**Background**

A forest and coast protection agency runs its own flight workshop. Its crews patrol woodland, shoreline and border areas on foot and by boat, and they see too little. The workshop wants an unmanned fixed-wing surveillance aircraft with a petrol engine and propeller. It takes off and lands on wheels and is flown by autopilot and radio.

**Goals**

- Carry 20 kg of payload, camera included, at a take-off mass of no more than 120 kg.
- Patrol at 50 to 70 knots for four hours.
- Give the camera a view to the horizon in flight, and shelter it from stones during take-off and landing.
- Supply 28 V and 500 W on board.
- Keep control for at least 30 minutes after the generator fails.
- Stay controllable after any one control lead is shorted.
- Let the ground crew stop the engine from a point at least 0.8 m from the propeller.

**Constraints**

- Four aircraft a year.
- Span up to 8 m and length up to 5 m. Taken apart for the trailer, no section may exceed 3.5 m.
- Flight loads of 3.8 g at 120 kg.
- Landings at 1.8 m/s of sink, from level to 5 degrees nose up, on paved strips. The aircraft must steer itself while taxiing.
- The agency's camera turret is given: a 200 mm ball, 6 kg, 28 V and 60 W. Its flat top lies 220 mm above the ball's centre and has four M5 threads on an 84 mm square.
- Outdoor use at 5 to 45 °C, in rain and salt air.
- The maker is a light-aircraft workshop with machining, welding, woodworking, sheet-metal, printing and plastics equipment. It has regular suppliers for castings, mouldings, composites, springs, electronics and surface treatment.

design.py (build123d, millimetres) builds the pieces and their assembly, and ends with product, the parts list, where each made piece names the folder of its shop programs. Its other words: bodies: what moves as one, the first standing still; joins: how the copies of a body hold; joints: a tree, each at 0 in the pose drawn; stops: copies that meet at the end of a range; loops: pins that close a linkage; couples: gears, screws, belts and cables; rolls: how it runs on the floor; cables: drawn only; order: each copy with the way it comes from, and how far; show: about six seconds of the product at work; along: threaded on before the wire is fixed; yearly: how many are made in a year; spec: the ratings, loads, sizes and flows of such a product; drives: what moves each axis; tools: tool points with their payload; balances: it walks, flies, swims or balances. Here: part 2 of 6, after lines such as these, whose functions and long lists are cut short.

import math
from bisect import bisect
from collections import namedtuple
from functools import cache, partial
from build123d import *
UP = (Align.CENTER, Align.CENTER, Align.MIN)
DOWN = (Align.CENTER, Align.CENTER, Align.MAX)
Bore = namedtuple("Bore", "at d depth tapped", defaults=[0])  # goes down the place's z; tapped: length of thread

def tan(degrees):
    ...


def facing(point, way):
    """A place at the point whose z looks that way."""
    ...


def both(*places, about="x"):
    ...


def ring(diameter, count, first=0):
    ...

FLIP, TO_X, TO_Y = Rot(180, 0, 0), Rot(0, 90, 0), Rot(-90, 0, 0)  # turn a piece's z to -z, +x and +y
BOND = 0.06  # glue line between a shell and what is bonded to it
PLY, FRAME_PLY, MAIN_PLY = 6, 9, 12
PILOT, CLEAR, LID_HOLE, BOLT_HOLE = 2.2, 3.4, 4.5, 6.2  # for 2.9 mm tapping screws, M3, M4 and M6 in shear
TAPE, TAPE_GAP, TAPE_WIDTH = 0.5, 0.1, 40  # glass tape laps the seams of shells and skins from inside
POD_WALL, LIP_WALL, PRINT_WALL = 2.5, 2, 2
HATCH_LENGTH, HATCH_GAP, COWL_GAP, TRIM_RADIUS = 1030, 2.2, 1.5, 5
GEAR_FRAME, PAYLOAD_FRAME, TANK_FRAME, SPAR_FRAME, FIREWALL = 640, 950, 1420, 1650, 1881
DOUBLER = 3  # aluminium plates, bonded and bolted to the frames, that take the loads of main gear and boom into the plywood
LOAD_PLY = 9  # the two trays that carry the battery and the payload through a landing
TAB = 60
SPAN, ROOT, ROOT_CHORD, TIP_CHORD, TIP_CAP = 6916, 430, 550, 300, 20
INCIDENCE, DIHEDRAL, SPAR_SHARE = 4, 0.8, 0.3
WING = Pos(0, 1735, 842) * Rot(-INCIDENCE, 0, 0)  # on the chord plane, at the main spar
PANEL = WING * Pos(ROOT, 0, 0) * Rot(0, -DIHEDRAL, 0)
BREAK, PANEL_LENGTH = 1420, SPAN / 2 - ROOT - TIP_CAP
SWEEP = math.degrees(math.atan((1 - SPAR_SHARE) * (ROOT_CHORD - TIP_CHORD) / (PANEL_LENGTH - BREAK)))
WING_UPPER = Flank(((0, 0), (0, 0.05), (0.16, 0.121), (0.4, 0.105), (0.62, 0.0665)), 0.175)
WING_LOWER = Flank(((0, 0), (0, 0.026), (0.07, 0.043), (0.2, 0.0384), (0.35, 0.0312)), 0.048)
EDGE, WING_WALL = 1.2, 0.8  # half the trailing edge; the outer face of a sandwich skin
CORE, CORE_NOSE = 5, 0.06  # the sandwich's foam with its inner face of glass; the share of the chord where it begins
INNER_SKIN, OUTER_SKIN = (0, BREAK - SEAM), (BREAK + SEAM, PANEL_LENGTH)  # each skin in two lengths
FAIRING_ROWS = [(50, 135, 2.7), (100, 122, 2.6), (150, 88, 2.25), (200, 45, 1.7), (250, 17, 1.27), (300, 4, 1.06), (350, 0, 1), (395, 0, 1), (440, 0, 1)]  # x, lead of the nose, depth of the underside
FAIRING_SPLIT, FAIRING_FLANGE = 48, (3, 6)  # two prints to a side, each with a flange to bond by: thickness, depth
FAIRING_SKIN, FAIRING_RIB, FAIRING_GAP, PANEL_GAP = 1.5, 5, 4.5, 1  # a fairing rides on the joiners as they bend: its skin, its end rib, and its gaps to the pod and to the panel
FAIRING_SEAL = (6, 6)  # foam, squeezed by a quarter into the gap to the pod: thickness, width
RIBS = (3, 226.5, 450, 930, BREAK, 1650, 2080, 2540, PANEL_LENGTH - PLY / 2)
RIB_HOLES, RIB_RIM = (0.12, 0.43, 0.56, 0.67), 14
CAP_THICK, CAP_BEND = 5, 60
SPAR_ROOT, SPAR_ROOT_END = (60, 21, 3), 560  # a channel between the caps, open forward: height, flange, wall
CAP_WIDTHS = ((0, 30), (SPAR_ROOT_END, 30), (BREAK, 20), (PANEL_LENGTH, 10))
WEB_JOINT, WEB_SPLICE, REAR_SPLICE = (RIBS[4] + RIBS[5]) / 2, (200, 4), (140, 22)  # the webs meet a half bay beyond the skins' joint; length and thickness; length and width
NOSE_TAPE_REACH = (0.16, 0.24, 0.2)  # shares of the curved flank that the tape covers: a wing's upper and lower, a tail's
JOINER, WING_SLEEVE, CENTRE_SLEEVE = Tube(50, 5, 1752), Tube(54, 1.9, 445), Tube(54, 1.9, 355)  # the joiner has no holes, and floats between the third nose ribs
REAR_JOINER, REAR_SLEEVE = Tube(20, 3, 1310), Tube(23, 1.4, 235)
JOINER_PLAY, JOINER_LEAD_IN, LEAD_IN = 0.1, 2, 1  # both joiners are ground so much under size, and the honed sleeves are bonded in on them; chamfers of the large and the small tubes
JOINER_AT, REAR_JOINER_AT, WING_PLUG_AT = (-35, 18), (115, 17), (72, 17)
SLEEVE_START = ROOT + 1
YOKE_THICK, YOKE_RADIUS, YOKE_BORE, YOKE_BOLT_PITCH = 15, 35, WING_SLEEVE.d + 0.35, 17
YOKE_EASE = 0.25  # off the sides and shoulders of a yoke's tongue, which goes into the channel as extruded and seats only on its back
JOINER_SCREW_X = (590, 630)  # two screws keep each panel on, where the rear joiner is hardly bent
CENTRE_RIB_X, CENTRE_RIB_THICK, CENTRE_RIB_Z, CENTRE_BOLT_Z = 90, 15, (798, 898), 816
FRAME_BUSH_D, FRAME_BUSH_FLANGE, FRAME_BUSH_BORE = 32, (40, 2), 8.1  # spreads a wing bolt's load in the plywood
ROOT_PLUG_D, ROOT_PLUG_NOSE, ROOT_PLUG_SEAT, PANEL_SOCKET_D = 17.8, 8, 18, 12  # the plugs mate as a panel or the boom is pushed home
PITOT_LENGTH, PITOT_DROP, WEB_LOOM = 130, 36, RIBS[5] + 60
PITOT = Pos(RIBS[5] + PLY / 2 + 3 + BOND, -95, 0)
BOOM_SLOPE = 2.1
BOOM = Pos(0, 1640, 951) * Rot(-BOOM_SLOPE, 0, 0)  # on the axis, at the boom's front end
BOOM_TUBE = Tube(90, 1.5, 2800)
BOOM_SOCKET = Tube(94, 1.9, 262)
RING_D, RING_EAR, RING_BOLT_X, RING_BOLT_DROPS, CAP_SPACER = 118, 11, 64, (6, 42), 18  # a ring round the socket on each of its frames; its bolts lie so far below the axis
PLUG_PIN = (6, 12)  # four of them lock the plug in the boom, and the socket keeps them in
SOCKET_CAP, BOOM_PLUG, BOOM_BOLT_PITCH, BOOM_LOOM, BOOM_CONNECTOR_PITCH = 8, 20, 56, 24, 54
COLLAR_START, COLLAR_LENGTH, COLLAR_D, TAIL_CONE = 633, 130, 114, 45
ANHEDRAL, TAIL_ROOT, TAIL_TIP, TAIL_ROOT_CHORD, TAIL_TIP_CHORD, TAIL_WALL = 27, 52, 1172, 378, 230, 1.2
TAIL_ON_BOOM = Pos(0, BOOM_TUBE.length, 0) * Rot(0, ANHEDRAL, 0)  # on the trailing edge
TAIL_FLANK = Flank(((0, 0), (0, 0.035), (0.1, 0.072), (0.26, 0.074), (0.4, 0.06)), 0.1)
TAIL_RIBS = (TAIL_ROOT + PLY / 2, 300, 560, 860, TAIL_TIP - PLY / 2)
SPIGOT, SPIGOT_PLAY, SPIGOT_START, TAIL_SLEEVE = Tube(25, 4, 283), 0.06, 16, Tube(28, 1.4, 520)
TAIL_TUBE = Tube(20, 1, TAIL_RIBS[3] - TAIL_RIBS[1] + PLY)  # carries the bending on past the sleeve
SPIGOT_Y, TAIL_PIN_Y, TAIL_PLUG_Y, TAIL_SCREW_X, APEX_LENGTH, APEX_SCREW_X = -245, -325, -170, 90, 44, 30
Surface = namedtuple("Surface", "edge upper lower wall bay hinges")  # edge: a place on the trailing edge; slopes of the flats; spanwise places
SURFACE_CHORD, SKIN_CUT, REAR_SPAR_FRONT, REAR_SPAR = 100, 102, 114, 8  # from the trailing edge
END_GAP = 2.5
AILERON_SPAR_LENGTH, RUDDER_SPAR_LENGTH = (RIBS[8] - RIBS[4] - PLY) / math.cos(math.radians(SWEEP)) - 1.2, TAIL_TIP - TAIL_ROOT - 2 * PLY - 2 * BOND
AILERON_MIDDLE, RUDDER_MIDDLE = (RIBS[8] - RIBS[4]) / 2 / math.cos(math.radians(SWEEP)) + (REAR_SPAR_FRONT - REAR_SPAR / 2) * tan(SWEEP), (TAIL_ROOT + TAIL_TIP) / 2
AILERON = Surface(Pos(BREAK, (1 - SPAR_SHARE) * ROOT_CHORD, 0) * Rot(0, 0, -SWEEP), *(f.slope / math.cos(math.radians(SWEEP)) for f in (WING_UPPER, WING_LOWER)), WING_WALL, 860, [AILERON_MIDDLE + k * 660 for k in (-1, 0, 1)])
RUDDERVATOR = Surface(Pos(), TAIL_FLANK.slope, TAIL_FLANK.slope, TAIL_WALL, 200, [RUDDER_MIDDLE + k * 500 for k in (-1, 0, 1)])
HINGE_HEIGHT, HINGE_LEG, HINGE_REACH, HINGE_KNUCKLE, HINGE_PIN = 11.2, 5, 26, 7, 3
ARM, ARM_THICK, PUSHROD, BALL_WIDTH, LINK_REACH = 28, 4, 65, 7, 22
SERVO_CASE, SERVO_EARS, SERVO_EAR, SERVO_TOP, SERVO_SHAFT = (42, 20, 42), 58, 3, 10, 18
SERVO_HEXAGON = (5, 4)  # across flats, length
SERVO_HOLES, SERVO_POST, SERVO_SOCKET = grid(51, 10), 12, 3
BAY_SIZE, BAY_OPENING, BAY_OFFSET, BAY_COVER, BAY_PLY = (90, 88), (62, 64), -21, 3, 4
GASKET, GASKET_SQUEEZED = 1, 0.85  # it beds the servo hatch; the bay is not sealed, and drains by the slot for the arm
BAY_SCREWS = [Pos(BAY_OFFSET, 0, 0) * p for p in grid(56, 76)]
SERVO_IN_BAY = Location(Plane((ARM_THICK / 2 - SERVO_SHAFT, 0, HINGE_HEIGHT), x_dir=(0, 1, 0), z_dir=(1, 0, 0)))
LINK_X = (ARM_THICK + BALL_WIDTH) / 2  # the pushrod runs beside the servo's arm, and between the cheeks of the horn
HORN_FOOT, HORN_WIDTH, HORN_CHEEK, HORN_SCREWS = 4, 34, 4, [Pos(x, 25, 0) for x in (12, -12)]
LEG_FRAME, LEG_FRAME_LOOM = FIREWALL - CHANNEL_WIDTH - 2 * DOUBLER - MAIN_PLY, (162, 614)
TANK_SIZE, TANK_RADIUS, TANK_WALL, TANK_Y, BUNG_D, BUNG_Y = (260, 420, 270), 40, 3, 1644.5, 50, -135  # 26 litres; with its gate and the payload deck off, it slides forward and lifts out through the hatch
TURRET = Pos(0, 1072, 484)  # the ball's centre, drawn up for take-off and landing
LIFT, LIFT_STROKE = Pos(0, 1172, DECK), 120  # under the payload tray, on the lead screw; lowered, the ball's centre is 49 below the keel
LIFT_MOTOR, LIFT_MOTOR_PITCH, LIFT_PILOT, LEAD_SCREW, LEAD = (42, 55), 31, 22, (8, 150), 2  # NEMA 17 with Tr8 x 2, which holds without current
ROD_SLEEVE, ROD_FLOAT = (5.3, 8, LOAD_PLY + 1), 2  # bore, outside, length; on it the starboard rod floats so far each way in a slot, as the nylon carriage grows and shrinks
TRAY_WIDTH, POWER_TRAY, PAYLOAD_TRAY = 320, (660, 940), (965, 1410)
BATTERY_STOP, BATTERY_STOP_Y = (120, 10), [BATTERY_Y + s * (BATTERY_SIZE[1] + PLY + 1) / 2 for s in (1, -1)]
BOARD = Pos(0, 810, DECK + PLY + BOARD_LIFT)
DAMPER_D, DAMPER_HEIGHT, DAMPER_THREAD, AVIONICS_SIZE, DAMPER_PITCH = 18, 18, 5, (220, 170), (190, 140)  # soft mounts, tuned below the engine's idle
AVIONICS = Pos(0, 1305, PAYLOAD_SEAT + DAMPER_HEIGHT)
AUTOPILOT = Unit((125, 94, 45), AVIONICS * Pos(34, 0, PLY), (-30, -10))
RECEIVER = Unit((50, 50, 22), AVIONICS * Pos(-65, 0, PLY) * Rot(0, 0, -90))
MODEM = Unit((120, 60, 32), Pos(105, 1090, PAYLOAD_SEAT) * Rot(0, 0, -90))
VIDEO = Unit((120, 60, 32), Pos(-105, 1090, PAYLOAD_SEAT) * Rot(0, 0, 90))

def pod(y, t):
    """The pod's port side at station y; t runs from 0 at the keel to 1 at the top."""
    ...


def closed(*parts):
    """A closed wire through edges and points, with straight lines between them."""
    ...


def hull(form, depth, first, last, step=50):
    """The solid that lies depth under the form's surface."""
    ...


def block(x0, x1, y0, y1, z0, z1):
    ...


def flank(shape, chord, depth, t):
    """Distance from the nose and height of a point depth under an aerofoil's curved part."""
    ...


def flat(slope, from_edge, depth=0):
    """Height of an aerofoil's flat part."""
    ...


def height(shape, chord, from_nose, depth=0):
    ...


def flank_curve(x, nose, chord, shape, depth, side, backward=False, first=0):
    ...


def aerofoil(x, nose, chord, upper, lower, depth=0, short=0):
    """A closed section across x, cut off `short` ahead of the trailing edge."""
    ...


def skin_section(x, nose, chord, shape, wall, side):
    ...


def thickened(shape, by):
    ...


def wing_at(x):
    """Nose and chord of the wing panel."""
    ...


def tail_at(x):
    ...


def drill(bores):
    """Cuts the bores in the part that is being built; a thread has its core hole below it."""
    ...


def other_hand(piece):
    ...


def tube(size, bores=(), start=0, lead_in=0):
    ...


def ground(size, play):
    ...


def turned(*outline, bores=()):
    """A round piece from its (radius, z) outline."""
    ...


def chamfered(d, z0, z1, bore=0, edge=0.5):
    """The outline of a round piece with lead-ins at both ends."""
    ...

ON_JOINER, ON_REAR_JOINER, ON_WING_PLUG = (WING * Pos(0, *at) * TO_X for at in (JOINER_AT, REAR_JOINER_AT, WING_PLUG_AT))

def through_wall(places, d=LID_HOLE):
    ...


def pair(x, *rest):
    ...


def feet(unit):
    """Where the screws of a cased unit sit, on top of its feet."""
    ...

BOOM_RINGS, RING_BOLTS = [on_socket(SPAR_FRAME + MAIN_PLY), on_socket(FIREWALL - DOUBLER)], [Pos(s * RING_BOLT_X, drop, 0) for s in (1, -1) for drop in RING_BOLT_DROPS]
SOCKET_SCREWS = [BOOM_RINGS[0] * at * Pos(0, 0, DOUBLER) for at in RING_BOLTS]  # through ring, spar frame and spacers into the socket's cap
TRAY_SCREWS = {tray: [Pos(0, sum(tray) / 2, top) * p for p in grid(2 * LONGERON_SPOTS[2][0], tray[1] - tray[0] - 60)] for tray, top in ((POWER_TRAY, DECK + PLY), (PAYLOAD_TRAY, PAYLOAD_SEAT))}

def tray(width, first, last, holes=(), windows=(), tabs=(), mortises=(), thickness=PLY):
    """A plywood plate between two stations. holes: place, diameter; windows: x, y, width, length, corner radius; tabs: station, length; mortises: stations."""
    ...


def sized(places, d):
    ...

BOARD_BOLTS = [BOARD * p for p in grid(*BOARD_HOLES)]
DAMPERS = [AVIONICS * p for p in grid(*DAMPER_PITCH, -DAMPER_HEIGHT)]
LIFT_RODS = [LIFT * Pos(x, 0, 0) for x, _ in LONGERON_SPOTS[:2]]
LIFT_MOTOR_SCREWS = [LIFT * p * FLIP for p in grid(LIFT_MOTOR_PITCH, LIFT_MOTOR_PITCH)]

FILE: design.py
def make_battery_stop():
    with BuildPart() as stop:
        with BuildSketch(Plane.XZ):
            Rectangle(*BATTERY_STOP, align=(Align.CENTER, Align.MIN))
            Rectangle(TAB, PLY - 0.5, align=(Align.CENTER, Align.MAX))
        extrude(amount=PLY / 2, both=True)
    return stop.part


def make_tank_floor():
    return tray(TANK_SIZE[0], TANK_FRAME + FRAME_PLY + 1, LEG_FRAME - 0.5, windows=[(0, y, 140, 70, 20) for y in (1490, 1655)], tabs=[(LEG_FRAME, 2 * MAIN_PLY)])


def make_power_tray():
    return tray(TRAY_WIDTH, *POWER_TRAY, sized(TRAY_SCREWS[POWER_TRAY], CLEAR) + sized(BOARD_BOLTS, CLEAR), [*((0, y, 240, 44, 15) for y in (705, 903)), *pair(42, BOARD.position.Y, 56, 90, 15)])


def make_payload_tray():
    holes = [*sized(TRAY_SCREWS[PAYLOAD_TRAY] + LIFT_MOTOR_SCREWS + feet(MODEM) + feet(VIDEO), CLEAR), (LIFT_RODS[0], 5.5), *sized(DAMPERS, 4.5), (LIFT, LIFT_PILOT + 0.3)]
    rod, wide = LIFT_RODS[1].position, ROD_SLEEVE[1] + 0.2
    slot = (rod.X, rod.Y, wide + 2 * ROD_FLOAT, wide, ROD_SLEEVE[1] / 2)
    return tray(TRAY_WIDTH, *PAYLOAD_TRAY, holes, [(0, AVIONICS.position.Y + 5, 160, 130, 20), (0, TURRET.position.Y - 14, 124, 124, 20), slot], thickness=LOAD_PLY)


def make_avionics_tray():
    y, (width, length) = AVIONICS.position.Y, AVIONICS_SIZE
    return tray(width, y - length / 2, y + length / 2, sized(DAMPERS, 4.5) + sized(feet(AUTOPILOT) + feet(RECEIVER), CLEAR))


# ======== Wing

JOINER_SCREWS = [WING * Pos(x, REAR_JOINER_AT[0], REAR_JOINER_AT[1] - REAR_SLEEVE.d / 2) * FLIP for x in JOINER_SCREW_X]


def underside(xs, d, tapped=0):
    """Bores up through both walls of the rear joiner or its sleeve."""
    return [Bore(Pos(0, 0, x) * TO_X * Pos(0, 0, REAR_SLEEVE.d / 2 + 1), d, REAR_SLEEVE.d + 6, tapped) for x in xs]


REAR_JOINER_BORES = underside([s * x for x in JOINER_SCREW_X for s in (1, -1)], 5, REAR_SLEEVE.d + 3)
REAR_SLEEVE_BORES = underside([x - SLEEVE_START for x in JOINER_SCREW_X], 5.5)


def make_wing_joiner():
    return tube(ground(JOINER, JOINER_PLAY), start=-JOINER.length / 2, lead_in=JOINER_LEAD_IN)


def make_centre_sleeve():
    return tube(CENTRE_SLEEVE)


def make_wing_sleeve():
    return tube(WING_SLEEVE)


def make_rear_joiner():
    return tube(ground(REAR_JOINER, JOINER_PLAY), REAR_JOINER_BORES, -REAR_JOINER.length / 2, LEAD_IN)


def make_rear_sleeve():
    return tube(REAR_SLEEVE, REAR_SLEEVE_BORES)


CENTRE_RIB_Y = (SPAR_FRAME + MAIN_PLY, FIREWALL)
CENTRE_RIB_WINDOW = (1784, 848, 92, 76, 14)  # y, z, length, height, corner radius
CENTRE_RIB_SEATS = [(ON_JOINER.position, CENTRE_SLEEVE.d + 0.1), (ON_REAR_JOINER.position, REAR_JOINER.d)]
CENTRE_RIB_BORES = [Bore(facing((0, y, CENTRE_BOLT_Z), (0, way, 0)), 8, 28, 22) for y, way in zip(CENTRE_RIB_Y, (-1, 1))]


def make_centre_rib():
    with BuildPart() as rib:
        with BuildSketch(Plane.YZ):
            with Locations((CENTRE_RIB_Y[0], CENTRE_RIB_Z[0])):
                Rectangle(CENTRE_RIB_Y[1] - CENTRE_RIB_Y[0], CENTRE_RIB_Z[1] - CENTRE_RIB_Z[0], align=Align.MIN)
            with Locations(CENTRE_RIB_WINDOW[:2]):
                RectangleRounded(*CENTRE_RIB_WINDOW[2:], mode=Mode.SUBTRACT)
            for at, d in CENTRE_RIB_SEATS:
                with Locations((at.Y, at.Z)):
                    Circle(d / 2, mode=Mode.SUBTRACT)
        extrude(amount=CENTRE_RIB_THICK / 2, both=True)
        drill(CENTRE_RIB_BORES)
    return rib.part


def bush_outline(d, flange, bore):
    return [*chamfered(d, -MAIN_PLY, 0, bore)[:3], (d / 2, 0), (flange[0] / 2, 0), *chamfered(flange[0], 0, flange[1], bore)[3:]]


FRAME_BUSH_OUTLINE = bush_outline(FRAME_BUSH_D, FRAME_BUSH_FLANGE, FRAME_BUSH_BORE)


def make_frame_bush():
    """Bonded in a frame; the bolt draws it tight against the centre rib, metal on metal."""
    return turned(*FRAME_BUSH_OUTLINE)


@cache
def flared(depth, short):
    """The wing's root with the fillet at its leading edge, depth under its surface."""
    nose = -SPAR_SHARE * ROOT_CHORD
    shrunk = lambda lead: ROOT_CHORD / (ROOT_CHORD + lead)
    return Solid.make_loft([aerofoil(x - depth, nose - lead, ROOT_CHORD + lead, thickened(WING_UPPER, shrunk(lead)), thickened(WING_LOWER, shrunk(lead) * deep), depth, short) for x, lead, deep in FAIRING_ROWS])


def around_pod(gap):
    return WING.inverse() * hull(pod, -gap, 1380, 2180)


@cache
def root_fairing():
    """Covers the joiners between pod and panel. Only its thin inner wall is bonded, to the centre sleeve; its end rib slides and rocks on both tubes."""
    on_panel = WING.inverse() * PANEL
    inboard = lambda x: on_panel * block(-500, x, -400, 500, -200, 200)
    plug = on_panel * Pos(0, *WING_PLUG_AT) * TO_X
    room = (flared(FAIRING_SKIN, 30) & inboard(-PANEL_GAP - FAIRING_RIB)) - around_pod(FAIRING_GAP + PRINT_WALL) - plug * Solid.make_cylinder(ROOT_PLUG_SEAT / 2 + 3, 22, Plane.XY.offset(-22))
    flanges = block(0, 500, FAIRING_SPLIT - FAIRING_FLANGE[0], FAIRING_SPLIT + FAIRING_FLANGE[0], -200, 200) - flared(FAIRING_FLANGE[1], 50)
    in_end_rib = [(JOINER_AT, CENTRE_SLEEVE.d + 1), (REAR_JOINER_AT, REAR_JOINER.d + 1)]
    in_inner_wall = [(JOINER_AT, CENTRE_SLEEVE.d + 0.3), (REAR_JOINER_AT, REAR_JOINER.d + 4), (WING_PLUG_AT, 24)]
    with BuildPart() as fairing:
        add(flared(0, 0))
        add(inboard(-PANEL_GAP), mode=Mode.INTERSECT)
        add(room - flanges, mode=Mode.SUBTRACT)
        add(around_pod(FAIRING_GAP), mode=Mode.SUBTRACT)
        drill([*(Bore(Pos(ROOT + 5, *at) * TO_X, d, 30) for at, d in in_end_rib), *(Bore(Pos(ROOT - 30, *at) * TO_X, d, ROOT - 35) for at, d in in_inner_wall), Bore(plug, ROOT_PLUG_SEAT, 25)])
    return fairing.part


@cache
def make_port_root_seal():
    """Stuck on the shell, under the fairing's edge; drawn at its free thickness."""
    thickness, width = FAIRING_SEAL
    with BuildPart() as seal:
        add(flared(0, 0))
        add(around_pod(BOND + thickness), mode=Mode.INTERSECT)
        add(flared(width, 50), mode=Mode.SUBTRACT)
        add(around_pod(BOND), mode=Mode.SUBTRACT)
    return seal.part


def make_starboard_root_seal():
    return other_hand(make_port_root_seal())


def fairing_part(y0, y1):
    with BuildPart() as part:
        add(root_fairing())
        add(block(0, 500, y0, y1, -200, 200), mode=Mode.INTERSECT)
    return part.part


@cache
def make_port_front_fairing():
    return fairing_part(-400, FAIRING_SPLIT)


@cache
def make_port_rear_fairing():
    return fairing_part(FAIRING_SPLIT + BOND, 500)


def make_starboard_front_fairing():
    return other_hand(make_port_front_fairing())


def make_starboard_rear_fairing():
    return other_hand(make_port_rear_fairing())


def on_underside(surface):
    """The place on the flat underside below the hinge line, at the servo's arm."""
    return surface.edge * Pos(surface.bay, -SURFACE_CHORD, -flat(surface.lower, SURFACE_CHORD)) * Rot(math.degrees(math.atan(surface.lower)), 0, 0)


def horn_seat(surface):
    return on_underside(surface) * Pos(LINK_X, 0, 0)


def bay(surface):
    return on_underside(surface) * Pos(0, -PUSHROD, 0)


def hinge_at(surface, x):
    p = (surface.edge.inverse() * on_underside(surface) * Pos(0, 0, HINGE_HEIGHT)).position
    return Pos(x, p.Y, p.Z)


def bay_opening(surface):
    middle = (bay(surface) * Pos(BAY_OFFSET, 0, 0)).position
    with BuildSketch() as opening:
        with Locations(Pos(middle.X, middle.Y) * Rot(0, 0, surface.edge.orientation.Z)):
            RectangleRounded(*(v + 2 for v in BAY_OPENING), TRIM_RADIUS)
    return opening.sketch


def bay_bores(surface):
    return through_wall([bay(surface) * at * FLIP for at in BAY_SCREWS])


def aileron_cutout():
    with BuildSketch() as cutout:
        with Locations(AILERON.edge * Pos(-100, -SKIN_CUT, 0)):
            Rectangle(PANEL_LENGTH - BREAK + 200, 3 * SKIN_CUT, align=Align.MIN)
    return cutout.sketch


def pitot_slot():
    with BuildSketch() as slot:
        with Locations(PITOT):
            RectangleRounded(8, 24, 3.5)
    return slot.sketch


INNER_SKIN_BORES, OUTER_SKIN_BORES = [Bore(PANEL.inverse() * at * Pos(0, 0, 24), 13, 20) for at in JOINER_SCREWS], bay_bores(AILERON)


@cache
def wing_skin(span, side, pitot=False):
    """The inner or outer length of a skin; side is 1 for the upper one."""
    with BuildPart() as skin:
        add(Solid.make_loft([skin_section(x, *wing_at(x), WING_UPPER if side > 0 else WING_LOWER, WING_WALL, side) for x in span], ruled=True))
        if span == OUTER_SKIN:
            extrude(aileron_cutout(), amount=100, both=True, mode=Mode.SUBTRACT)
        if span == OUTER_SKIN and side < 0:
            extrude(bay_opening(AILERON), amount=-100, mode=Mode.SUBTRACT)
        if pitot:
            extrude(pitot_slot(), amount=-100, mode=Mode.SUBTRACT)
        if side < 0:
            drill(OUTER_SKIN_BORES if span == OUTER_SKIN else INNER_SKIN_BORES)
    return skin.part


def make_inner_upper_skin():
    return wing_skin(INNER_SKIN, 1)


def make_port_inner_lower_skin():
    return wing_skin(INNER_SKIN, -1)


def make_port_outer_upper_skin():
    return wing_skin(OUTER_SKIN, 1)


def make_port_outer_lower_skin():
    return wing_skin(OUTER_SKIN, -1, pitot=True)


def make_starboard_inner_lower_skin():
    return other_hand(wing_skin(INNER_SKIN, -1))


def make_starboard_outer_upper_skin():
    return other_hand(wing_skin(OUTER_SKIN, 1))


def make_starboard_outer_lower_skin():
    return other_hand(wing_skin(OUTER_SKIN, -1))


def nose_tape(ends, section_at, wall, upper, lower):
    """Laid in a lower skin's nose from the first rib to the last; the upper skin closes onto it. upper, lower: a flank, and the share of it that is covered."""
    def across(x):
        nose, chord = section_at(x)
        side = lambda shape, share, way, depth: [Vector(x, nose + y, way * z) for y, z in (flank(shape, chord, depth, share * k / 6) for k in range(7))]
        wrap = lambda depth: side(*upper, 1, depth)[::-1] + side(*lower, -1, depth)[1:]
        return closed(Edge.make_spline(wrap(wall + TAPE_GAP)), Edge.make_spline(wrap(wall + TAPE_GAP + TAPE)[::-1]))

    with BuildPart() as tape:
        add(Solid.make_loft([across(x) for x in (ends[0] + PLY / 2 + 1, *ends[1:-1], ends[-1] - PLY / 2 - 1)], ruled=True))
    return tape.part


def make_port_nose_tape():
    return nose_tape((RIBS[0], BREAK, RIBS[-1]), wing_at, WING_WALL, *zip((WING_UPPER, WING_LOWER), NOSE_TAPE_REACH))


def make_starboard_nose_tape():
    return other_hand(make_port_nose_tape())


# Ahead of the spar cap and behind it, a core is bonded under each skin while that lies in its mould. It runs from root to tip, and so splices the skin's two lengths.
CORE_FIELDS = {"upper front core": (1, -1), "upper rear core": (1, 1), "lower front core": (-1, -1), "lower rear core": (-1, 1)}  # side; ahead of the cap or behind it
CORE_RUN, CORE_DEPTHS = (RIBS[0] + PLY / 2 + BOND, RIBS[-1] - PLY / 2 - BOND), (WING_WALL + TAPE_GAP, WING_WALL + TAPE_GAP + CORE)
CORE_NOTCH = YOKE_RADIUS - JOINER_AT[0] + 0.5  # from the spar, where a yoke or a nose rib rings the sleeve


def under_skin(x, side, outside, inside):
    """The band between two depths under a skin, from behind the nose tape to the hinge line."""
    (nose, chord), shape = wing_at(x), WING_UPPER if side > 0 else WING_LOWER
    end = lambda depth: (x, nose + chord - SURFACE_CHORD, side * flat(shape.slope, SURFACE_CHORD, depth))
    return closed(flank_curve(x, nose, chord, shape, outside, side, first=0.2), end(outside), end(inside), flank_curve(x, nose, chord, shape, inside, side, True, 0.2))


def core_edges(x, way):
    """Where a core begins at the cap, and where it ends at the nose or the rear spar."""
    nose, chord = wing_at(x)
    return way * (between(CAP_WIDTHS, x) / 2 + 0.15), nose + (CORE_NOSE * chord if way < 0 else chord - REAR_SPAR_FRONT / math.cos(math.radians(SWEEP)) - BOND)


def core_field(way):
    xs = (CORE_RUN[0], SPAR_ROOT_END, BREAK, CORE_RUN[1])
    with BuildSketch() as field:
        Polygon(*[*((x, core_edges(x, way)[0]) for x in xs), *((x, core_edges(x, way)[1]) for x in xs[::-1])][::way], align=None)
        for x, width in ((YOKE_X[0], YOKE_THICK), (RIBS[1], PLY), (YOKE_X[2], YOKE_THICK)):
            with Locations((x, 0)):
                Rectangle(width + 1, CORE_NOTCH, align=(Align.CENTER, Align.MAX), mode=Mode.SUBTRACT)
    return field.sketch


def bay_notch():
    with BuildSketch() as notch:
        with Locations(AILERON.edge * Pos(AILERON.bay + BAY_OFFSET, -SURFACE_CHORD, 0)):
            Rectangle(BAY_SIZE[0] + 1, PUSHROD + BAY_SIZE[1] / 2 + 1, align=(Align.CENTER, Align.MAX))
    return notch.sketch


@cache
def make_port_core(field, pitot=True):
    side, way = CORE_FIELDS[field]
    sleeve = Bore(PANEL.inverse() * ON_JOINER * Pos(0, 0, SLEEVE_START) * FLIP, WING_SLEEVE.d + 0.4, WING_SLEEVE.length + 0.5)
    with BuildPart() as core:
        add(Solid.make_loft([under_skin(x, side, *CORE_DEPTHS) for x in (0, BREAK, PANEL_LENGTH)], ruled=True))
        extrude(core_field(way), amount=100, both=True, mode=Mode.INTERSECT)
        if side < 0 < way:
            extrude(bay_notch(), amount=100, both=True, mode=Mode.SUBTRACT)
            drill(INNER_SKIN_BORES)
        if side < 0 and way < 0:
            drill([sleeve])
            if pitot:
                extrude(pitot_slot(), amount=-100, mode=Mode.SUBTRACT)
    return core.part


def make_starboard_core(field):
    return other_hand(make_port_core(field, pitot=False))


def between(rows, x):
    (x0, a), (x1, b) = next((p, q) for p, q in zip(rows, rows[1:]) if x <= q[0] or q is rows[-1])
    return a + (b - a) * (x - x0) / (x1 - x0)


@cache
def cap_line(side):
    """Height of a spar cap's outer face at the root, the break and the tip."""
    def outer(x, width):
        nose, chord = wing_at(x)
        return side * (min(height(WING_UPPER if side > 0 else WING_LOWER, chord, s * width / 2 - nose, WING_WALL) for s in (-1, 0, 1)) - BOND)

    root = outer(0, CAP_WIDTHS[0][1])
    return (0, root), (BREAK, root), (PANEL_LENGTH, outer(*CAP_WIDTHS[-1]))


def cap_inside(side, x):
    return between(cap_line(side), x) - side * CAP_THICK


def spar_cap(side):
    line = cap_line(side)
    with BuildPart() as cap:
        with BuildSketch(Plane.XZ) as profile:
            Polygon(*([*line, *((x, z - side * CAP_THICK) for x, z in line[::-1])][::-side]), align=None)
            inner, outer = profile.vertices().group_by(Axis.X)[1].sort_by(Axis.Y)[::side]
            fillet(inner, CAP_BEND)
            fillet(outer, CAP_BEND + CAP_THICK)
        extrude(amount=CAP_WIDTHS[0][1], both=True)
        with BuildSketch():
            Polygon(*((x, -w / 2) for x, w in CAP_WIDTHS), *((x, w / 2) for x, w in CAP_WIDTHS[::-1]), align=None)
        extrude(amount=100, both=True, mode=Mode.INTERSECT)
    return cap.part


def make_upper_spar_cap():
    return spar_cap(1)


def make_lower_spar_cap():
    return spar_cap(-1)


def spar_middle(x):
    return (cap_inside(1, x) + cap_inside(-1, x)) / 2


# The joiner's load goes from the sleeve into two yokes, through their bolts into the spar root's web, and along its flanges into the caps: no bond is peeled.
SPAR_BACK, SPAR_ROOT_INSIDE = CAP_WIDTHS[0][1] / 2, SPAR_ROOT[0] - 2 * (SPAR_ROOT[2] + BOND)
SPAR_ROOT_RUN, WEB_LAP = (RIBS[0] + PLY / 2 + BOND, SPAR_ROOT_END), (RIBS[2] + PLY / 2 + BOND, SPAR_ROOT_END)
ON_SPAR_ROOT = Pos(0, SPAR_BACK, spar_middle(0)) * Rot(90, 0, 0)  # on its back; z looks forward
YOKE_X = {0: RIBS[0] + (PLY + YOKE_THICK) / 2 + BOND, 2: RIBS[2] - (PLY + YOKE_THICK) / 2 - BOND}  # by the rib that a yoke lies against
YOKE_BOLTS = [Pos(0, k * YOKE_BOLT_PITCH, 0) * FLIP for k in (-1, 0, 1)]
SPAR_ROOT_BORES = [Bore(Pos(x, 0, 0) * at, 6.2, SPAR_ROOT[2] + 3) for x in YOKE_X.values() for at in YOKE_BOLTS]
YOKE_BORES = [Bore(ON_SPAR_ROOT * at * Pos(0, 0, -SPAR_ROOT[2]), 6, 17, 14.5) for at in YOKE_BOLTS]


def make_spar_root():
    high, flange, wall = SPAR_ROOT
    with BuildPart() as root:
        with BuildSketch(Plane.YZ.offset(SPAR_ROOT_RUN[0])):
            Rectangle(high, flange, align=(Align.CENTER, Align.MIN))
            with Locations((0, wall)):
                Rectangle(high - 2 * wall, flange, align=(Align.CENTER, Align.MIN), mode=Mode.SUBTRACT)
        extrude(amount=SPAR_ROOT_RUN[1] - SPAR_ROOT_RUN[0])
        drill(SPAR_ROOT_BORES)
    return root.part


def between_caps(x0, x1):
    xs = [x0, *[BREAK] * (x0 < BREAK < x1), x1]
    Polygon(*((x, cap_inside(-1, x) + BOND) for x in xs), *((x, cap_inside(1, x) - BOND) for x in xs[::-1]), align=None)


def spar_web(x0, x1):
    """A length of the shear web, halved into the ribs that it passes; the inner one laps into the spar root."""
    with BuildPart() as web:
        with BuildSketch(Plane.XZ):
            between_caps(x0, x1)
            with Locations(*[(x, spar_middle(x)) for x in RIBS if x0 < x < x1]):
                Rectangle(PLY + 0.2, 80, align=(Align.CENTER, Align.MIN), mode=Mode.SUBTRACT)
            for side, end in ((1, Align.MIN), (-1, Align.MAX)):
                with Locations((SPAR_ROOT_END + 0.2, spar_middle(0) + side * SPAR_ROOT_INSIDE / 2)):
                    Rectangle(SPAR_ROOT_END, 10, align=(Align.MAX, end), mode=Mode.SUBTRACT)
            if x0 < WEB_LOOM < x1:
                with Locations((WEB_LOOM, spar_middle(WEB_LOOM))):
                    Circle(6, mode=Mode.SUBTRACT)
        extrude(amount=PLY / 2, both=True)
    return web.part


def make_inner_spar_web():
    return spar_web(WEB_LAP[0], WEB_JOINT - BOND)


def make_outer_spar_web():
    return spar_web(WEB_JOINT + BOND, RIBS[-1] - PLY / 2 - BOND)


def make_web_splice():
    """One on each side of the webs' joint, from cap to cap."""
    length, thickness = WEB_SPLICE
    with BuildPart() as splice:
        with BuildSketch(Plane.XZ):
            between_caps(WEB_JOINT - length / 2, WEB_JOINT + length / 2)
        extrude(amount=thickness / 2, both=True)
    return splice.part


ON_REAR_SPAR = Pos(BREAK, (1 - SPAR_SHARE) * ROOT_CHORD - REAR_SPAR_FRONT, (WING_UPPER.slope - WING_LOWER.slope) * REAR_SPAR_FRONT / 2)  # in the middle of its front face, at the break


def make_rear_splice():
    """Passes through the rib at the break, and joins the rear spar to the aileron's."""
    (length, width), step = REAR_SPLICE, REAR_SPAR_FRONT / math.cos(math.radians(SWEEP)) - REAR_SPAR_FRONT
    with BuildPart() as splice:
        with BuildSketch(Plane.XY * Pos(0, -BOND, 0)):
            Polygon((-length / 2, -width), (length / 2, -width), (length / 2, -step - length / 2 * tan(SWEEP)), (0, -step), (-PLY / 2, 0), (-length / 2, 0), align=None)
        extrude(amount=PLY / 2, both=True)
    return splice.part


def make_web_doubler():
    """Fills the lap between the plywood web and the spar root's back."""
    with BuildPart() as doubler:
        Box(WEB_LAP[1] - WEB_LAP[0], FRAME_PLY, SPAR_ROOT_INSIDE)
    return doubler.part


def rib_outline(nose, chord, upper, lower, wall, short):
    return Plane.YZ.to_local_coords(Face(aerofoil(0, nose, chord, upper, lower, wall + BOND, short)))


def behind_tape(nose, chord):
    """What is cut off a rib's nose, where the tape runs through."""
    with BuildSketch() as cut:
        with Locations((nose + 0.025 * chord + 3, 0)):
            Rectangle(60, 120, align=(Align.MAX, Align.CENTER))
    return cut.sketch


def sleeve_centre(at, x):
    """Where a sleeve passes the panel's section at x."""
    return at[0], at[1] / math.cos(math.radians(DIHEDRAL)) - x * tan(DIHEDRAL)


def lightening_hole(nose, chord, upper, lower, wall, y):
    """Height and radius of a round hole that leaves a rim above and below."""
    top, bottom = (height(shape, chord, y - nose, wall) for shape in (upper, lower))
    return (top - bottom) / 2, max(round((top + bottom) / 2 - RIB_RIM), 6)


def lightening(*section):
    z, radius = lightening_hole(*section)
    with Locations((section[-1], z)):
        Circle(radius, mode=Mode.SUBTRACT)

def core_room(k):
    """What is cut off a rib above and below, where the cores run through."""
    x = RIBS[k]
    (cap, front), (_, rear) = (core_edges(x - PLY / 2, way) for way in (-1, 1))
    with BuildSketch() as room:
        for side in (1, -1):
            add(Plane.YZ.to_local_coords(Face(under_skin(x + PLY / 2, side, 0, CORE_DEPTHS[1] + BOND)).moved(Pos(-x - PLY / 2, 0, 0))))
        for y0, y1 in ((-ROOT_CHORD, front - 0.3), (0.3 - CORE_NOTCH if k == 1 else cap, -cap), (rear + 1, ROOT_CHORD)):
            with Locations((y0, 0)):
                Rectangle(y1 - y0, 200, align=(Align.MIN, Align.CENTER), mode=Mode.SUBTRACT)
    return room.sketch


def wing_rib_sketch(k):
    x = RIBS[k]
    nose, chord = wing_at(x + PLY / 2)
    spar = REAR_SPAR_FRONT / math.cos(math.radians(SWEEP)) if x > BREAK else REAR_SPAR_FRONT
    short = {0: 25, 4: 25, 8: SKIN_CUT + 1}.get(k, spar + BOND)
    tubes = [(at, size.d + 0.2) for at, size in ((JOINER_AT, WING_SLEEVE), (REAR_JOINER_AT, REAR_SLEEVE)) if x < size.length]
    with BuildSketch(Plane.YZ) as rib:
        add(rib_outline(nose, chord, WING_UPPER, WING_LOWER, WING_WALL, short))
        for side, end in ((1, Align.MIN), (-1, Align.MAX)):
            with Locations((0, cap_inside(side, x + PLY / 2) - side * BOND)):
                Rectangle(between(CAP_WIDTHS, x - PLY / 2) + 0.3, 20, align=(Align.CENTER, end), mode=Mode.SUBTRACT)
        if 0 < k < 8:
            add(behind_tape(nose, chord), mode=Mode.SUBTRACT)
            add(core_room(k), mode=Mode.SUBTRACT)
        if 0 < k < 8 and x > SPAR_ROOT_END:
            with Locations((0, spar_middle(x) + BOND)):
                Rectangle(PLY + 0.2, 80, align=(Align.CENTER, Align.MAX), mode=Mode.SUBTRACT)
        if x == BREAK:
            with Locations((ON_REAR_SPAR.position.Y - REAR_SPLICE[1] / 2, ON_REAR_SPAR.position.Z)):
                Rectangle(REAR_SPLICE[1] + 0.4, PLY + 0.2, mode=Mode.SUBTRACT)
        for at, d in tubes:
            with Locations(sleeve_centre(at, x)):
                Circle(d / 2, mode=Mode.SUBTRACT)
        if k == 0:
            with Locations(WING_PLUG_AT):
                Circle(PANEL_SOCKET_D / 2 + 0.05, mode=Mode.SUBTRACT)
        for y in (nose + share * chord for share in RIB_HOLES):
            if 0 < k < 8 and y < nose + chord - short - 22 and all(abs(y - at[0]) > 40 for at, _ in tubes) and (k != 5 or y > 0):
                lightening(nose, chord, WING_UPPER, WING_LOWER, WING_WALL, y)
    return rib.sketch


def make_wing_rib(k):
    """Beside the spar root a rib is in two parts: this is the one behind it."""
    with BuildPart() as rib:
        extrude(wing_rib_sketch(k), amount=PLY / 2, both=True)
        if SPAR_ROOT_RUN[0] < RIBS[k] < SPAR_ROOT_END:
            split(bisect_by=Plane((0, SPAR_BACK + 0.15, 0), z_dir=(0, 1, 0)))
    return rib.part


def tongued(ease=0):
    """The room ahead of the spar caps, with a tongue between them that fills the spar root."""
    high, flange, wall = SPAR_ROOT
    with BuildSketch(Plane.YZ) as room:
        for back, tall in ((-SPAR_BACK - 0.15 - ease, 200), (SPAR_BACK - flange - BOND - ease, high - 2 * ease), (SPAR_BACK - wall, SPAR_ROOT_INSIDE - 2 * ease)):
            with Locations((back, spar_middle(0))):
                Rectangle(ROOT_CHORD, tall, align=(Align.MAX, Align.CENTER))
    return room.sketch


def make_nose_rib(k):
    with BuildPart() as rib:
        extrude(wing_rib_sketch(k), amount=PLY / 2, both=True)
        extrude(tongued(), amount=PLY, both=True, mode=Mode.INTERSECT)
    return rib.part


def make_sleeve_yoke(k):
    """A ring round the sleeve, with a tongue that is bolted into the spar root."""
    centre = sleeve_centre(JOINER_AT, YOKE_X[k])
    with BuildPart() as yoke:
        with BuildSketch(Plane.YZ):
            with Locations(centre):
                Circle(YOKE_RADIUS)
                Rectangle(2 * YOKE_RADIUS, 2 * YOKE_RADIUS, align=(Align.MIN, Align.CENTER))
                Circle(YOKE_BORE / 2, mode=Mode.SUBTRACT)
            add(rib_outline(*wing_at(0), WING_UPPER, WING_LOWER, WING_WALL + BOND, REAR_SPAR_FRONT), mode=Mode.INTERSECT)
        extrude(amount=YOKE_THICK / 2, both=True)
        extrude(tongued(YOKE_EASE), amount=YOKE_THICK, both=True, mode=Mode.INTERSECT)
        drill(YOKE_BORES)
    return yoke.part


def spar_section(surface):
    front, rear = REAR_SPAR_FRONT, REAR_SPAR_FRONT - REAR_SPAR
    return [(-y, side * flat(slope, y, surface.wall + BOND)) for y, side, slope in ((front, -1, surface.lower), (rear, -1, surface.lower), (rear, 1, surface.upper), (front, 1, surface.upper))]


def hinge_bores(surface, way, depth, middle=0):
    return [Bore(hinge_at(surface, x - middle) * facing((0, 0, 0), (0, -way, 0)), HINGE_LEG + 0.1, depth) for x in surface.hinges]


def strip(points, length, bores=()):
    with BuildPart() as part:
        with BuildSketch(Plane.YZ):
            Polygon(*points, align=None)
        extrude(amount=length / 2, both=True)
        drill(bores)
    return part.part


INNER_SPAR = Surface(Pos((RIBS[0] + RIBS[4]) / 2, (1 - SPAR_SHARE) * ROOT_CHORD, 0), WING_UPPER.slope, WING_LOWER.slope, WING_WALL, 0, [])
INNER_SPAR_LENGTH = RIBS[4] - RIBS[0] - PLY - 2 * BOND
AILERON_SPAR_BORES, RUDDER_SPAR_BORES = hinge_bores(AILERON, -1, 20, AILERON_MIDDLE), hinge_bores(RUDDERVATOR, -1, 20, RUDDER_MIDDLE)


def make_rear_spar():
    return strip(spar_section(INNER_SPAR), INNER_SPAR_LENGTH)


def make_edge_filler():
    """Fills the trailing edge behind the rear spar, so that the skins there have no free field."""
    ends = (REAR_SPAR_FRONT - REAR_SPAR - BOND, 5)
    return strip([(-y, side * flat(slope, y, WING_WALL + BOND)) for side, slope in ((-1, WING_LOWER.slope), (1, WING_UPPER.slope)) for y in ends[::-side]], INNER_SPAR_LENGTH)


def make_aileron_spar():
    return strip(spar_section(AILERON), AILERON_SPAR_LENGTH, AILERON_SPAR_BORES)


def tip_cap(nose, chord, upper, lower):
    rows = [(BOND, 0, 1), *((TIP_CAP * math.sin(math.radians(a)), 0.07 * chord * (1 - math.cos(math.radians(a))), math.cos(math.radians(a))) for a in (20, 40, 60)), (TIP_CAP, 0.06 * chord, 0.15)]
    with BuildPart() as cap:
        add(Solid.make_loft([aerofoil(x, nose + back, chord - back, thickened(upper, share), thickened(lower, share)) for x, back, share in rows]))
    return cap.part


@cache
def make_port_wing_tip():
    return tip_cap(*wing_at(PANEL_LENGTH), WING_UPPER, WING_LOWER)


def make_starboard_wing_tip():
    return other_hand(make_port_wing_tip())



def surface_section(surface):
    z, nose, shoulder = hinge_at(surface, 0).position.Z, SURFACE_CHORD - 3.5, SURFACE_CHORD - 7
    return [(-nose, z - 4), (-shoulder, -flat(surface.lower, shoulder)), (0, -EDGE), (0, EDGE), (-shoulder, flat(surface.upper, shoulder)), (-nose, z + 4)]


def surface_bores(surface):
    horn = [Bore(surface.edge.inverse() * horn_seat(surface) * at * FLIP, PILOT, 14) for at in HORN_SCREWS]
    return [*hinge_bores(surface, 1, HINGE_REACH + 1), *horn]


AILERON_ENDS = [(x - BREAK) / math.cos(math.radians(SWEEP)) for x in (BREAK + 2 * END_GAP, PANEL_LENGTH - END_GAP)]
RUDDERVATOR_ENDS = [TAIL_ROOT + END_GAP, TAIL_TIP - END_GAP]


def control_surface(surface, ends, mitre):
    with BuildPart() as part:
        with BuildSketch(Plane.YZ):
            Polygon(*surface_section(surface), align=None)
        extrude(amount=ends[1] + 50)
        for x, keep in zip(ends, (Keep.TOP, Keep.BOTTOM)):
            split(bisect_by=Plane((x, 0, 0), z_dir=(1, tan(mitre), 0)), keep=keep)
        drill(surface_bores(surface))
    return part.part


@cache
def make_port_aileron():
    return control_surface(AILERON, AILERON_ENDS, SWEEP)


def make_starboard_aileron():
    return other_hand(make_port_aileron())


@cache
def make_port_ruddervator():
    return control_surface(RUDDERVATOR, RUDDERVATOR_ENDS, 0)


def make_starboard_ruddervator():
    return other_hand(make_port_ruddervator())


def make_hinge_fork():
    with BuildPart() as fork:
        with BuildSketch(Plane.YZ):
            Circle(HINGE_KNUCKLE / 2)
            Rectangle(HINGE_LEG - 0.2, HINGE_KNUCKLE - 1, align=(Align.MAX, Align.CENTER))
        extrude(amount=5, both=True)
        Cylinder(HINGE_KNUCKLE / 2 + 0.1, 4.1, rotation=(0, 90, 0), mode=Mode.SUBTRACT)
        Cylinder(HINGE_PIN / 2, 10, rotation=(0, 90, 0))
        with Locations(Pos(0, -HINGE_LEG + 0.2, 0) * TO_Y):
            Cylinder(HINGE_LEG / 2 - 0.01, 18, align=DOWN)
    return fork.part


def make_hinge_eye():
    with BuildPart() as eye:
        with BuildSketch(Plane.YZ):
            Circle(HINGE_KNUCKLE / 2)
            Rectangle(HINGE_LEG, 3, align=(Align.MIN, Align.CENTER))
            Circle(HINGE_PIN / 2 + 0.03, mode=Mode.SUBTRACT)
        extrude(amount=2, both=True)
        with Locations(Pos(0, HINGE_REACH - 1, 0) * TO_Y):
            Cylinder(HINGE_LEG / 2, HINGE_REACH - 5.2, align=DOWN)
    return eye.part


def make_control_horn():
    """A fork, which holds the ball link's screw on both sides of the ball."""
    pin = (0, HINGE_HEIGHT - ARM)
    with BuildPart() as horn:
        with BuildSketch(Plane.XY.offset(-HORN_FOOT)):
            with Locations((0, 25)):
                RectangleRounded(HORN_WIDTH, 30, 4)
            with Locations(*HORN_SCREWS):
                Circle(CLEAR / 2, mode=Mode.SUBTRACT)
        extrude(amount=HORN_FOOT)
        with BuildSketch(Plane.YZ.offset(BALL_WIDTH / 2), Plane.YZ.offset(-BALL_WIDTH / 2 - HORN_CHEEK)):
            Polygon((11, -HORN_FOOT), (-3, pin[1] + 3), (1.5, pin[1] - 4), (38, -HORN_FOOT), align=None)
            with Locations(pin):
                Circle(4.8)
                Circle(1.6, mode=Mode.SUBTRACT)
        extrude(amount=HORN_CHEEK, dir=(1, 0, 0))
    return horn.part


def make_servo_hatch():
    post = SERVO_IN_BAY.position.X
    with BuildPart() as hatch:
        with BuildSketch(Plane.XY.offset(-GASKET_SQUEEZED)):
            with Locations((BAY_OFFSET, 0)):
                RectangleRounded(*BAY_SIZE, 6)
            with Locations(*BAY_SCREWS):
                Circle(LID_HOLE / 2, mode=Mode.SUBTRACT)
            RectangleRounded(ARM_THICK + 2, 26, 2, mode=Mode.SUBTRACT)
        extrude(amount=-BAY_COVER)
        with Locations(*[(post, s * (SERVO_CASE[0] / 2 + 5), -GASKET_SQUEEZED) for s in (1, -1)]):
            Box(SERVO_POST, 9.4, 2 * HINGE_HEIGHT + GASKET_SQUEEZED, align=(Align.MAX, Align.CENTER, Align.MIN))
        drill([Bore(SERVO_IN_BAY * at, PILOT, SERVO_POST) for at in SERVO_HOLES])
    return hatch.part


def bay_rim(thickness):
    with BuildPart() as rim:
        with BuildSketch():
            with Locations((BAY_OFFSET, 0)):
                RectangleRounded(*BAY_SIZE, 6)
                RectangleRounded(*BAY_OPENING, 4, mode=Mode.SUBTRACT)
            with Locations(*BAY_SCREWS):
                Circle(LID_HOLE / 2, mode=Mode.SUBTRACT)
        extrude(amount=thickness)
    return rim.part


def make_bay_frame():
    return bay_rim(BAY_PLY)


def make_bay_gasket():
    return bay_rim(GASKET)


@cache
def make_servo_case():
    length, width, high = SERVO_CASE
    with BuildPart() as case:
        with BuildSketch(Plane.XY.offset(SERVO_TOP)):
            RectangleRounded(length, width, 2)
        extrude(amount=-high)
        with BuildSketch():
            RectangleRounded(SERVO_EARS, width, 2)
            with Locations(*SERVO_HOLES):
                Circle(CLEAR / 2, mode=Mode.SUBTRACT)
        extrude(amount=SERVO_EAR)
        with Locations((0, 0, SERVO_TOP)):
            Cylinder(7, 2, align=UP)
        with Locations((0, 0, SERVO_TOP - high)):
            Cylinder(4, SERVO_SOCKET, align=DOWN)
        drill([Bore(Pos(0, 0, SERVO_TOP + 2), 6.06, 10)])
    return case.part


@cache
def make_servo_shaft():
    with BuildPart() as shaft:
        with Locations((0, 0, 2.1)):
            Cylinder(3, SERVO_SHAFT - SERVO_HEXAGON[1] - 2.6, align=UP)
        with BuildSketch(Plane.XY.offset(SERVO_SHAFT)):
            RegularPolygon(SERVO_HEXAGON[0] / 2 - 0.02, 6, major_radius=False)
        extrude(amount=-SERVO_HEXAGON[1] - 1)
        drill([Bore(Pos(0, 0, SERVO_SHAFT), 3, 8)])
    return shaft.part


def make_servo_arm():
    with BuildPart() as arm:
        with Locations((0, 0, SERVO_SHAFT)):
            Cylinder(3, SERVO_SHAFT - 2.1, align=DOWN)
        with BuildSketch(Plane.XY.offset(SERVO_SHAFT)):
            Circle(6.5)
            SlotCenterPoint((0, -ARM / 2), (0, -ARM), 8)
            with Locations((0, -ARM)):
                Circle(1.6, mode=Mode.SUBTRACT)
        extrude(amount=-ARM_THICK)
    return arm.part


def make_link_ball():
    with BuildPart() as ball:
        Sphere(4.5)
        Box(10, 10, BALL_WIDTH, mode=Mode.INTERSECT)
        Cylinder(1.5, BALL_WIDTH, mode=Mode.SUBTRACT)
    return ball.part


def make_link_body():
    with BuildPart() as body:
        Cylinder(6, 4.5)
        with Locations(Pos(LINK_REACH, 0, 0) * TO_X):
            Cylinder(3.2, LINK_REACH - 5, align=DOWN)
        Sphere(4.53, mode=Mode.SUBTRACT)
        drill([Bore(Pos(LINK_REACH, 0, 0) * TO_X, 4, 12)])
    return body.part


def make_pitot_probe():
    with BuildPart() as probe:
        with BuildSketch(Plane.XY.offset(15)):
            RectangleRounded(6, 20, 2)
        extrude(amount=-15 - PITOT_DROP)
        with Locations(Pos(0, 14, -PITOT_DROP) * TO_Y):
            Cylinder(8, PITOT_LENGTH - 20, align=DOWN)
            with Locations((0, 0, 20 - PITOT_LENGTH)):
                Cone(3, 8, 20, align=DOWN)
        drill([Bore(Pos(0, 14 - PITOT_LENGTH, -PITOT_DROP) * TO_Y * FLIP, 3, 15)])
    return probe.part


def make_panel_connector():
    """A socket with a funnel for the root plug's nose; the flange lies on z = 0."""
    r, mouth = PANEL_SOCKET_D / 2, ROOT_PLUG_NOSE / 2 + 0.3
    return turned((0, -26), (r, -26), (r, 0), (r + 2, 0), (r + 2, 2), (mouth + 2, 2), (mouth, 0), (mouth, -10), (0, -10))


def make_root_plug():
    """It lies in the coordinates of the socket that it mates with; its nose floats."""
    r, nose = ROOT_PLUG_D / 2, ROOT_PLUG_NOSE / 2
    return turned((0, -9.7), (nose - 1, -9.7), (nose, -8.7), (nose, 2.3), (r, 2.3), (r, 19), (r - 1, 20), (4, 28), (0, 28))


# ======== Boom and tail

ALONG_BOOM = TO_Y.inverse()  # the boom's tube lies along its own z
BOOM_BOLTS = [Pos(s * BOOM_BOLT_PITCH / 2, 0, 0) for s in (1, -1)]
BOOM_CONNECTORS = [Pos(0, s * BOOM_CONNECTOR_PITCH / 2, 0) * FLIP for s in (-1, 1)]
APEX_AT = Pos(0, BOOM_TUBE.length + SPIGOT_Y - APEX_LENGTH / 2, 0) * TO_Y


def tail_bores(into, y, d, start, depth):
    return [Bore(into * at, d, depth) for at in both(TAIL_ON_BOOM * Pos(start, y, 0) * TO_X)]


PLUG_PINS = [Pos(0, 0, BOOM_PLUG / 2) * at * TO_X for at in ring(BOOM_TUBE.d - 0.2, 4, 45)]  # at their outer ends
PLUG_PIN_BORES = [Bore(at * Pos(0, 0, 1), PLUG_PIN[0] + 0.1, PLUG_PIN[1] + 1) for at in PLUG_PINS]
BOOM_BORES = [*PLUG_PIN_BORES, *(b for y, d in ((SPIGOT_Y, SPIGOT.d), (TAIL_PLUG_Y, ROOT_PLUG_SEAT + 0.5), (TAIL_PIN_Y, 8)) for b in tail_bores(ALONG_BOOM, y, d, BOOM_TUBE.d / 2 + 1, 16))]
APEX_SCREWS = both(TAIL_ON_BOOM * Pos(APEX_SCREW_X, SPIGOT_Y + APEX_LENGTH / 2, 0) * TO_Y)
APEX_BORES = [
    *tail_bores(APEX_AT.inverse(), SPIGOT_Y, SPIGOT.d, BOOM_TUBE.d / 2, BOOM_TUBE.d / 2 - SPIGOT_START + 0.5),
    *(Bore(APEX_AT.inverse() * at, 5.5, APEX_LENGTH / 2) for at in APEX_SCREWS),
    *(Bore(APEX_AT.inverse() * at * Pos(0, 0, -APEX_LENGTH) * FLIP, 5, APEX_LENGTH / 2, APEX_LENGTH / 2 - 8) for at in APEX_SCREWS),
    *(Bore(Pos(x, y, APEX_LENGTH), d, APEX_LENGTH + 1) for x, y, d in (*pair(18, -19, 22), (0, 28, 20))),
]
PLUG_D = BOOM_TUBE.d - 2 * BOOM_TUBE.wall - 0.1
PLUG_BORES = [*(Bore(at * FLIP, 8, BOOM_PLUG + 8, BOOM_PLUG + 3) for at in BOOM_BOLTS), *(Bore(at, PANEL_SOCKET_D + 0.1, BOOM_PLUG + 6) for at in BOOM_CONNECTORS), *PLUG_PIN_BORES]
CAP_SPACER_Z = BOOM_RINGS[0].position.Z - sum(RING_BOLT_DROPS) / 2
CAP_SPACER_SIZE = (RING_BOLT_DROPS[1] - RING_BOLT_DROPS[0] + 2 * RING_EAR, CAP_SPACER, SPAR_FRAME - BOOM.position.Y + (BOOM.position.Z - CAP_SPACER_Z) * tan(BOOM_SLOPE))  # height, width, and thickness in the middle
CAP_SPACER_BORES = [Bore(Pos(0, 0, at.position.Z - CAP_SPACER_Z) * TO_Y, BOLT_HOLE, CAP_SPACER_SIZE[2] + 4) for at in SOCKET_SCREWS[:2]]
CAP_EARS = [ALONG_BOOM * BOOM.inverse() * at * Pos(0, 0, 1 - DOUBLER - MAIN_PLY - CAP_SPACER_SIZE[2]) for at in SOCKET_SCREWS]
SOCKET_CAP_BORES = [*(Bore(at, 8.4, SOCKET_CAP + 3) for at in BOOM_BOLTS), *(Bore(at * FLIP, ROOT_PLUG_SEAT, SOCKET_CAP + 7) for at in BOOM_CONNECTORS), *(Bore(at, 6, SOCKET_CAP + 7, SOCKET_CAP + 5) for at in CAP_EARS)]
TAIL_SCREW = Pos(TAIL_SCREW_X, SPIGOT_Y, -TAIL_SLEEVE.d / 2) * FLIP
SPIGOT_BORES = [Bore(Pos(SPIGOT.d / 2 + 1, 0, TAIL_SCREW_X - SPIGOT_START) * TO_X, 4, 11, 9), Bore(Pos(0, SPIGOT.d / 2 + 1, APEX_SCREW_X - SPIGOT_START) * TO_Y, 5.5, SPIGOT.d + 2)]
TAIL_SLEEVE_BORES = [Bore(Pos(TAIL_SLEEVE.d / 2 + 1, 0, TAIL_SCREW_X - TAIL_ROOT) * TO_X, 4.5, 8)]
TAIL_SKIN_BORES = [*bay_bores(RUDDERVATOR), Bore(TAIL_SCREW * Pos(0, 0, 20), 11, 20)]
PLUG_OUTLINE = chamfered(PLUG_D, 0, BOOM_PLUG, BOOM_LOOM)
APEX_OUTLINE = chamfered(PLUG_D, 0, APEX_LENGTH)


def make_boom():
    return tube(BOOM_TUBE, BOOM_BORES)


def make_boom_socket():
    return tube(BOOM_SOCKET)


def eared(d, bore, ears):
    """A ring with an ear round each of its bolts."""
    with BuildSketch() as outline:
        Circle(d / 2)
        with Locations(*[(at.position.X, at.position.Y) for at in ears]):
            Circle(RING_EAR)
        make_hull()
        Circle(bore / 2, mode=Mode.SUBTRACT)
    return outline.sketch


def make_boom_ring():
    """Straps the socket down to the broad part of its frame, which leaves the plywood above it little to carry."""
    with BuildPart() as boom_ring:
        extrude(eared(RING_D, BOOM_SOCKET.d + 0.3, RING_BOLTS), amount=DOUBLER)
        drill([Bore(at * FLIP, BOLT_HOLE, DOUBLER) for at in RING_BOLTS])
    return boom_ring.part


def socket_cap_outline():
    return eared(BOOM_SOCKET.d + 4, BOOM_LOOM, CAP_EARS)


def make_socket_cap():
    """A flange on the socket's end, screwed to the spar frame: the boom's torque and pull pass no glue line."""
    with BuildPart() as cap:
        extrude(socket_cap_outline(), amount=-SOCKET_CAP)
        drill(SOCKET_CAP_BORES)
    return cap.part


def make_cap_spacer():
    """A wedge between the upright frame and the cap, which is square to the boom."""
    high, width, thickness = CAP_SPACER_SIZE
    return strip([(0, -high / 2), (0, high / 2), *((z * tan(BOOM_SLOPE) - thickness, z) for z in (high / 2, -high / 2))], width, CAP_SPACER_BORES)


def make_boom_plug():
    return turned(*PLUG_OUTLINE, bores=PLUG_BORES)


def make_apex_fitting():
    """The two spigots, through the boom's holes, place and clock it while its bond sets."""
    return turned(*APEX_OUTLINE, bores=APEX_BORES)


def make_tail_spigot():
    return tube(ground(SPIGOT, SPIGOT_PLAY), SPIGOT_BORES, lead_in=LEAD_IN)


def make_tail_sleeve():
    return tube(TAIL_SLEEVE, TAIL_SLEEVE_BORES)


def make_tail_tube():
    return tube(TAIL_TUBE)


def make_tail_cone():
    r, spigot = BOOM_TUBE.d / 2, PLUG_D / 2
    with BuildPart() as cone:
        with BuildSketch(Plane.XZ):
            Ellipse(r, TAIL_CONE)
            Rectangle(r, TAIL_CONE, align=Align.MIN, mode=Mode.INTERSECT)
            Polygon((0, 0), (0, -15), (spigot - 1, -15), (spigot, -14), (spigot, 0), align=None)
            Ellipse(spigot - PRINT_WALL, TAIL_CONE - 3, mode=Mode.SUBTRACT)
            Rectangle(spigot - PRINT_WALL, 15, align=(Align.MIN, Align.MAX), mode=Mode.SUBTRACT)
        revolve(axis=Axis.Z)
    return cone.part


def make_tail_root():
    """Fills between the round boom and the panel's flat root."""
    nose, chord = tail_at(TAIL_ROOT)
    with BuildPart() as root:
        add(Solid.make_loft([aerofoil(x, nose, chord, *[thickened(TAIL_FLANK, by)] * 2) for x, by in ((25, 1.25), (TAIL_ROOT - 0.2, 1))], ruled=True))
        Cylinder(BOOM_TUBE.d / 2 + BOND, 3 * chord, rotation=(90, 0, 0), mode=Mode.SUBTRACT)
        drill([Bore(Pos(TAIL_ROOT, y, 0) * TO_X, d, 30) for y, d in ((SPIGOT_Y, SPIGOT.d + 0.3), (TAIL_PLUG_Y, ROOT_PLUG_SEAT), (TAIL_PIN_Y, 8.1))])
    return root.part


def tail_skin(side):
    with BuildPart() as skin:
        add(Solid.make_loft([skin_section(x, *tail_at(x), TAIL_FLANK, TAIL_WALL, side) for x in (TAIL_ROOT, TAIL_TIP)], ruled=True))
        add(block(0, 2 * TAIL_TIP, -2 * TAIL_ROOT_CHORD, -SKIN_CUT, -50, 50), mode=Mode.INTERSECT)
        if side < 0:
            extrude(bay_opening(RUDDERVATOR), amount=-100, mode=Mode.SUBTRACT)
            drill(TAIL_SKIN_BORES)
    return skin.part


@cache
def make_port_upper_tail_skin():
    return tail_skin(1)


@cache
def make_port_lower_tail_skin():
    return tail_skin(-1)


def make_starboard_upper_tail_skin():
    return other_hand(make_port_upper_tail_skin())


def make_starboard_lower_tail_skin():
    return other_hand(make_port_lower_tail_skin())


def make_tail_nose_tape():
    return nose_tape((TAIL_RIBS[0], TAIL_RIBS[-1]), tail_at, TAIL_WALL, *[(TAIL_FLANK, NOSE_TAPE_REACH[2])] * 2)


def make_tail_rib(k):
    x = TAIL_RIBS[k]
    nose, chord = tail_at(x + PLY / 2)
    holes = [(SPIGOT_Y, TAIL_SLEEVE.d + 0.1)] * (x < TAIL_ROOT + TAIL_SLEEVE.length) + [(TAIL_PIN_Y, 8.2), (TAIL_PLUG_Y, PANEL_SOCKET_D + 0.1)] * (k == 0) + [(TAIL_PLUG_Y, TAIL_TUBE.d + 0.1)] * (0 < k < 4)
    with BuildPart() as rib:
        with BuildSketch(Plane.YZ):
            add(rib_outline(nose, chord, TAIL_FLANK, TAIL_FLANK, TAIL_WALL, SKIN_CUT if k in (0, 4) else REAR_SPAR_FRONT + BOND))
            if 0 < k < 4:
                add(behind_tape(nose, chord), mode=Mode.SUBTRACT)
            for y, d in holes:
                with Locations((y, 0)):
                    Circle(d / 2, mode=Mode.SUBTRACT)
        extrude(amount=PLY / 2, both=True)
    return rib.part


def make_tail_spar():
    return strip(spar_section(RUDDERVATOR), RUDDER_SPAR_LENGTH, RUDDER_SPAR_BORES)


def make_tail_tip():
    return tip_cap(*tail_at(TAIL_TIP), TAIL_FLANK, TAIL_FLANK)
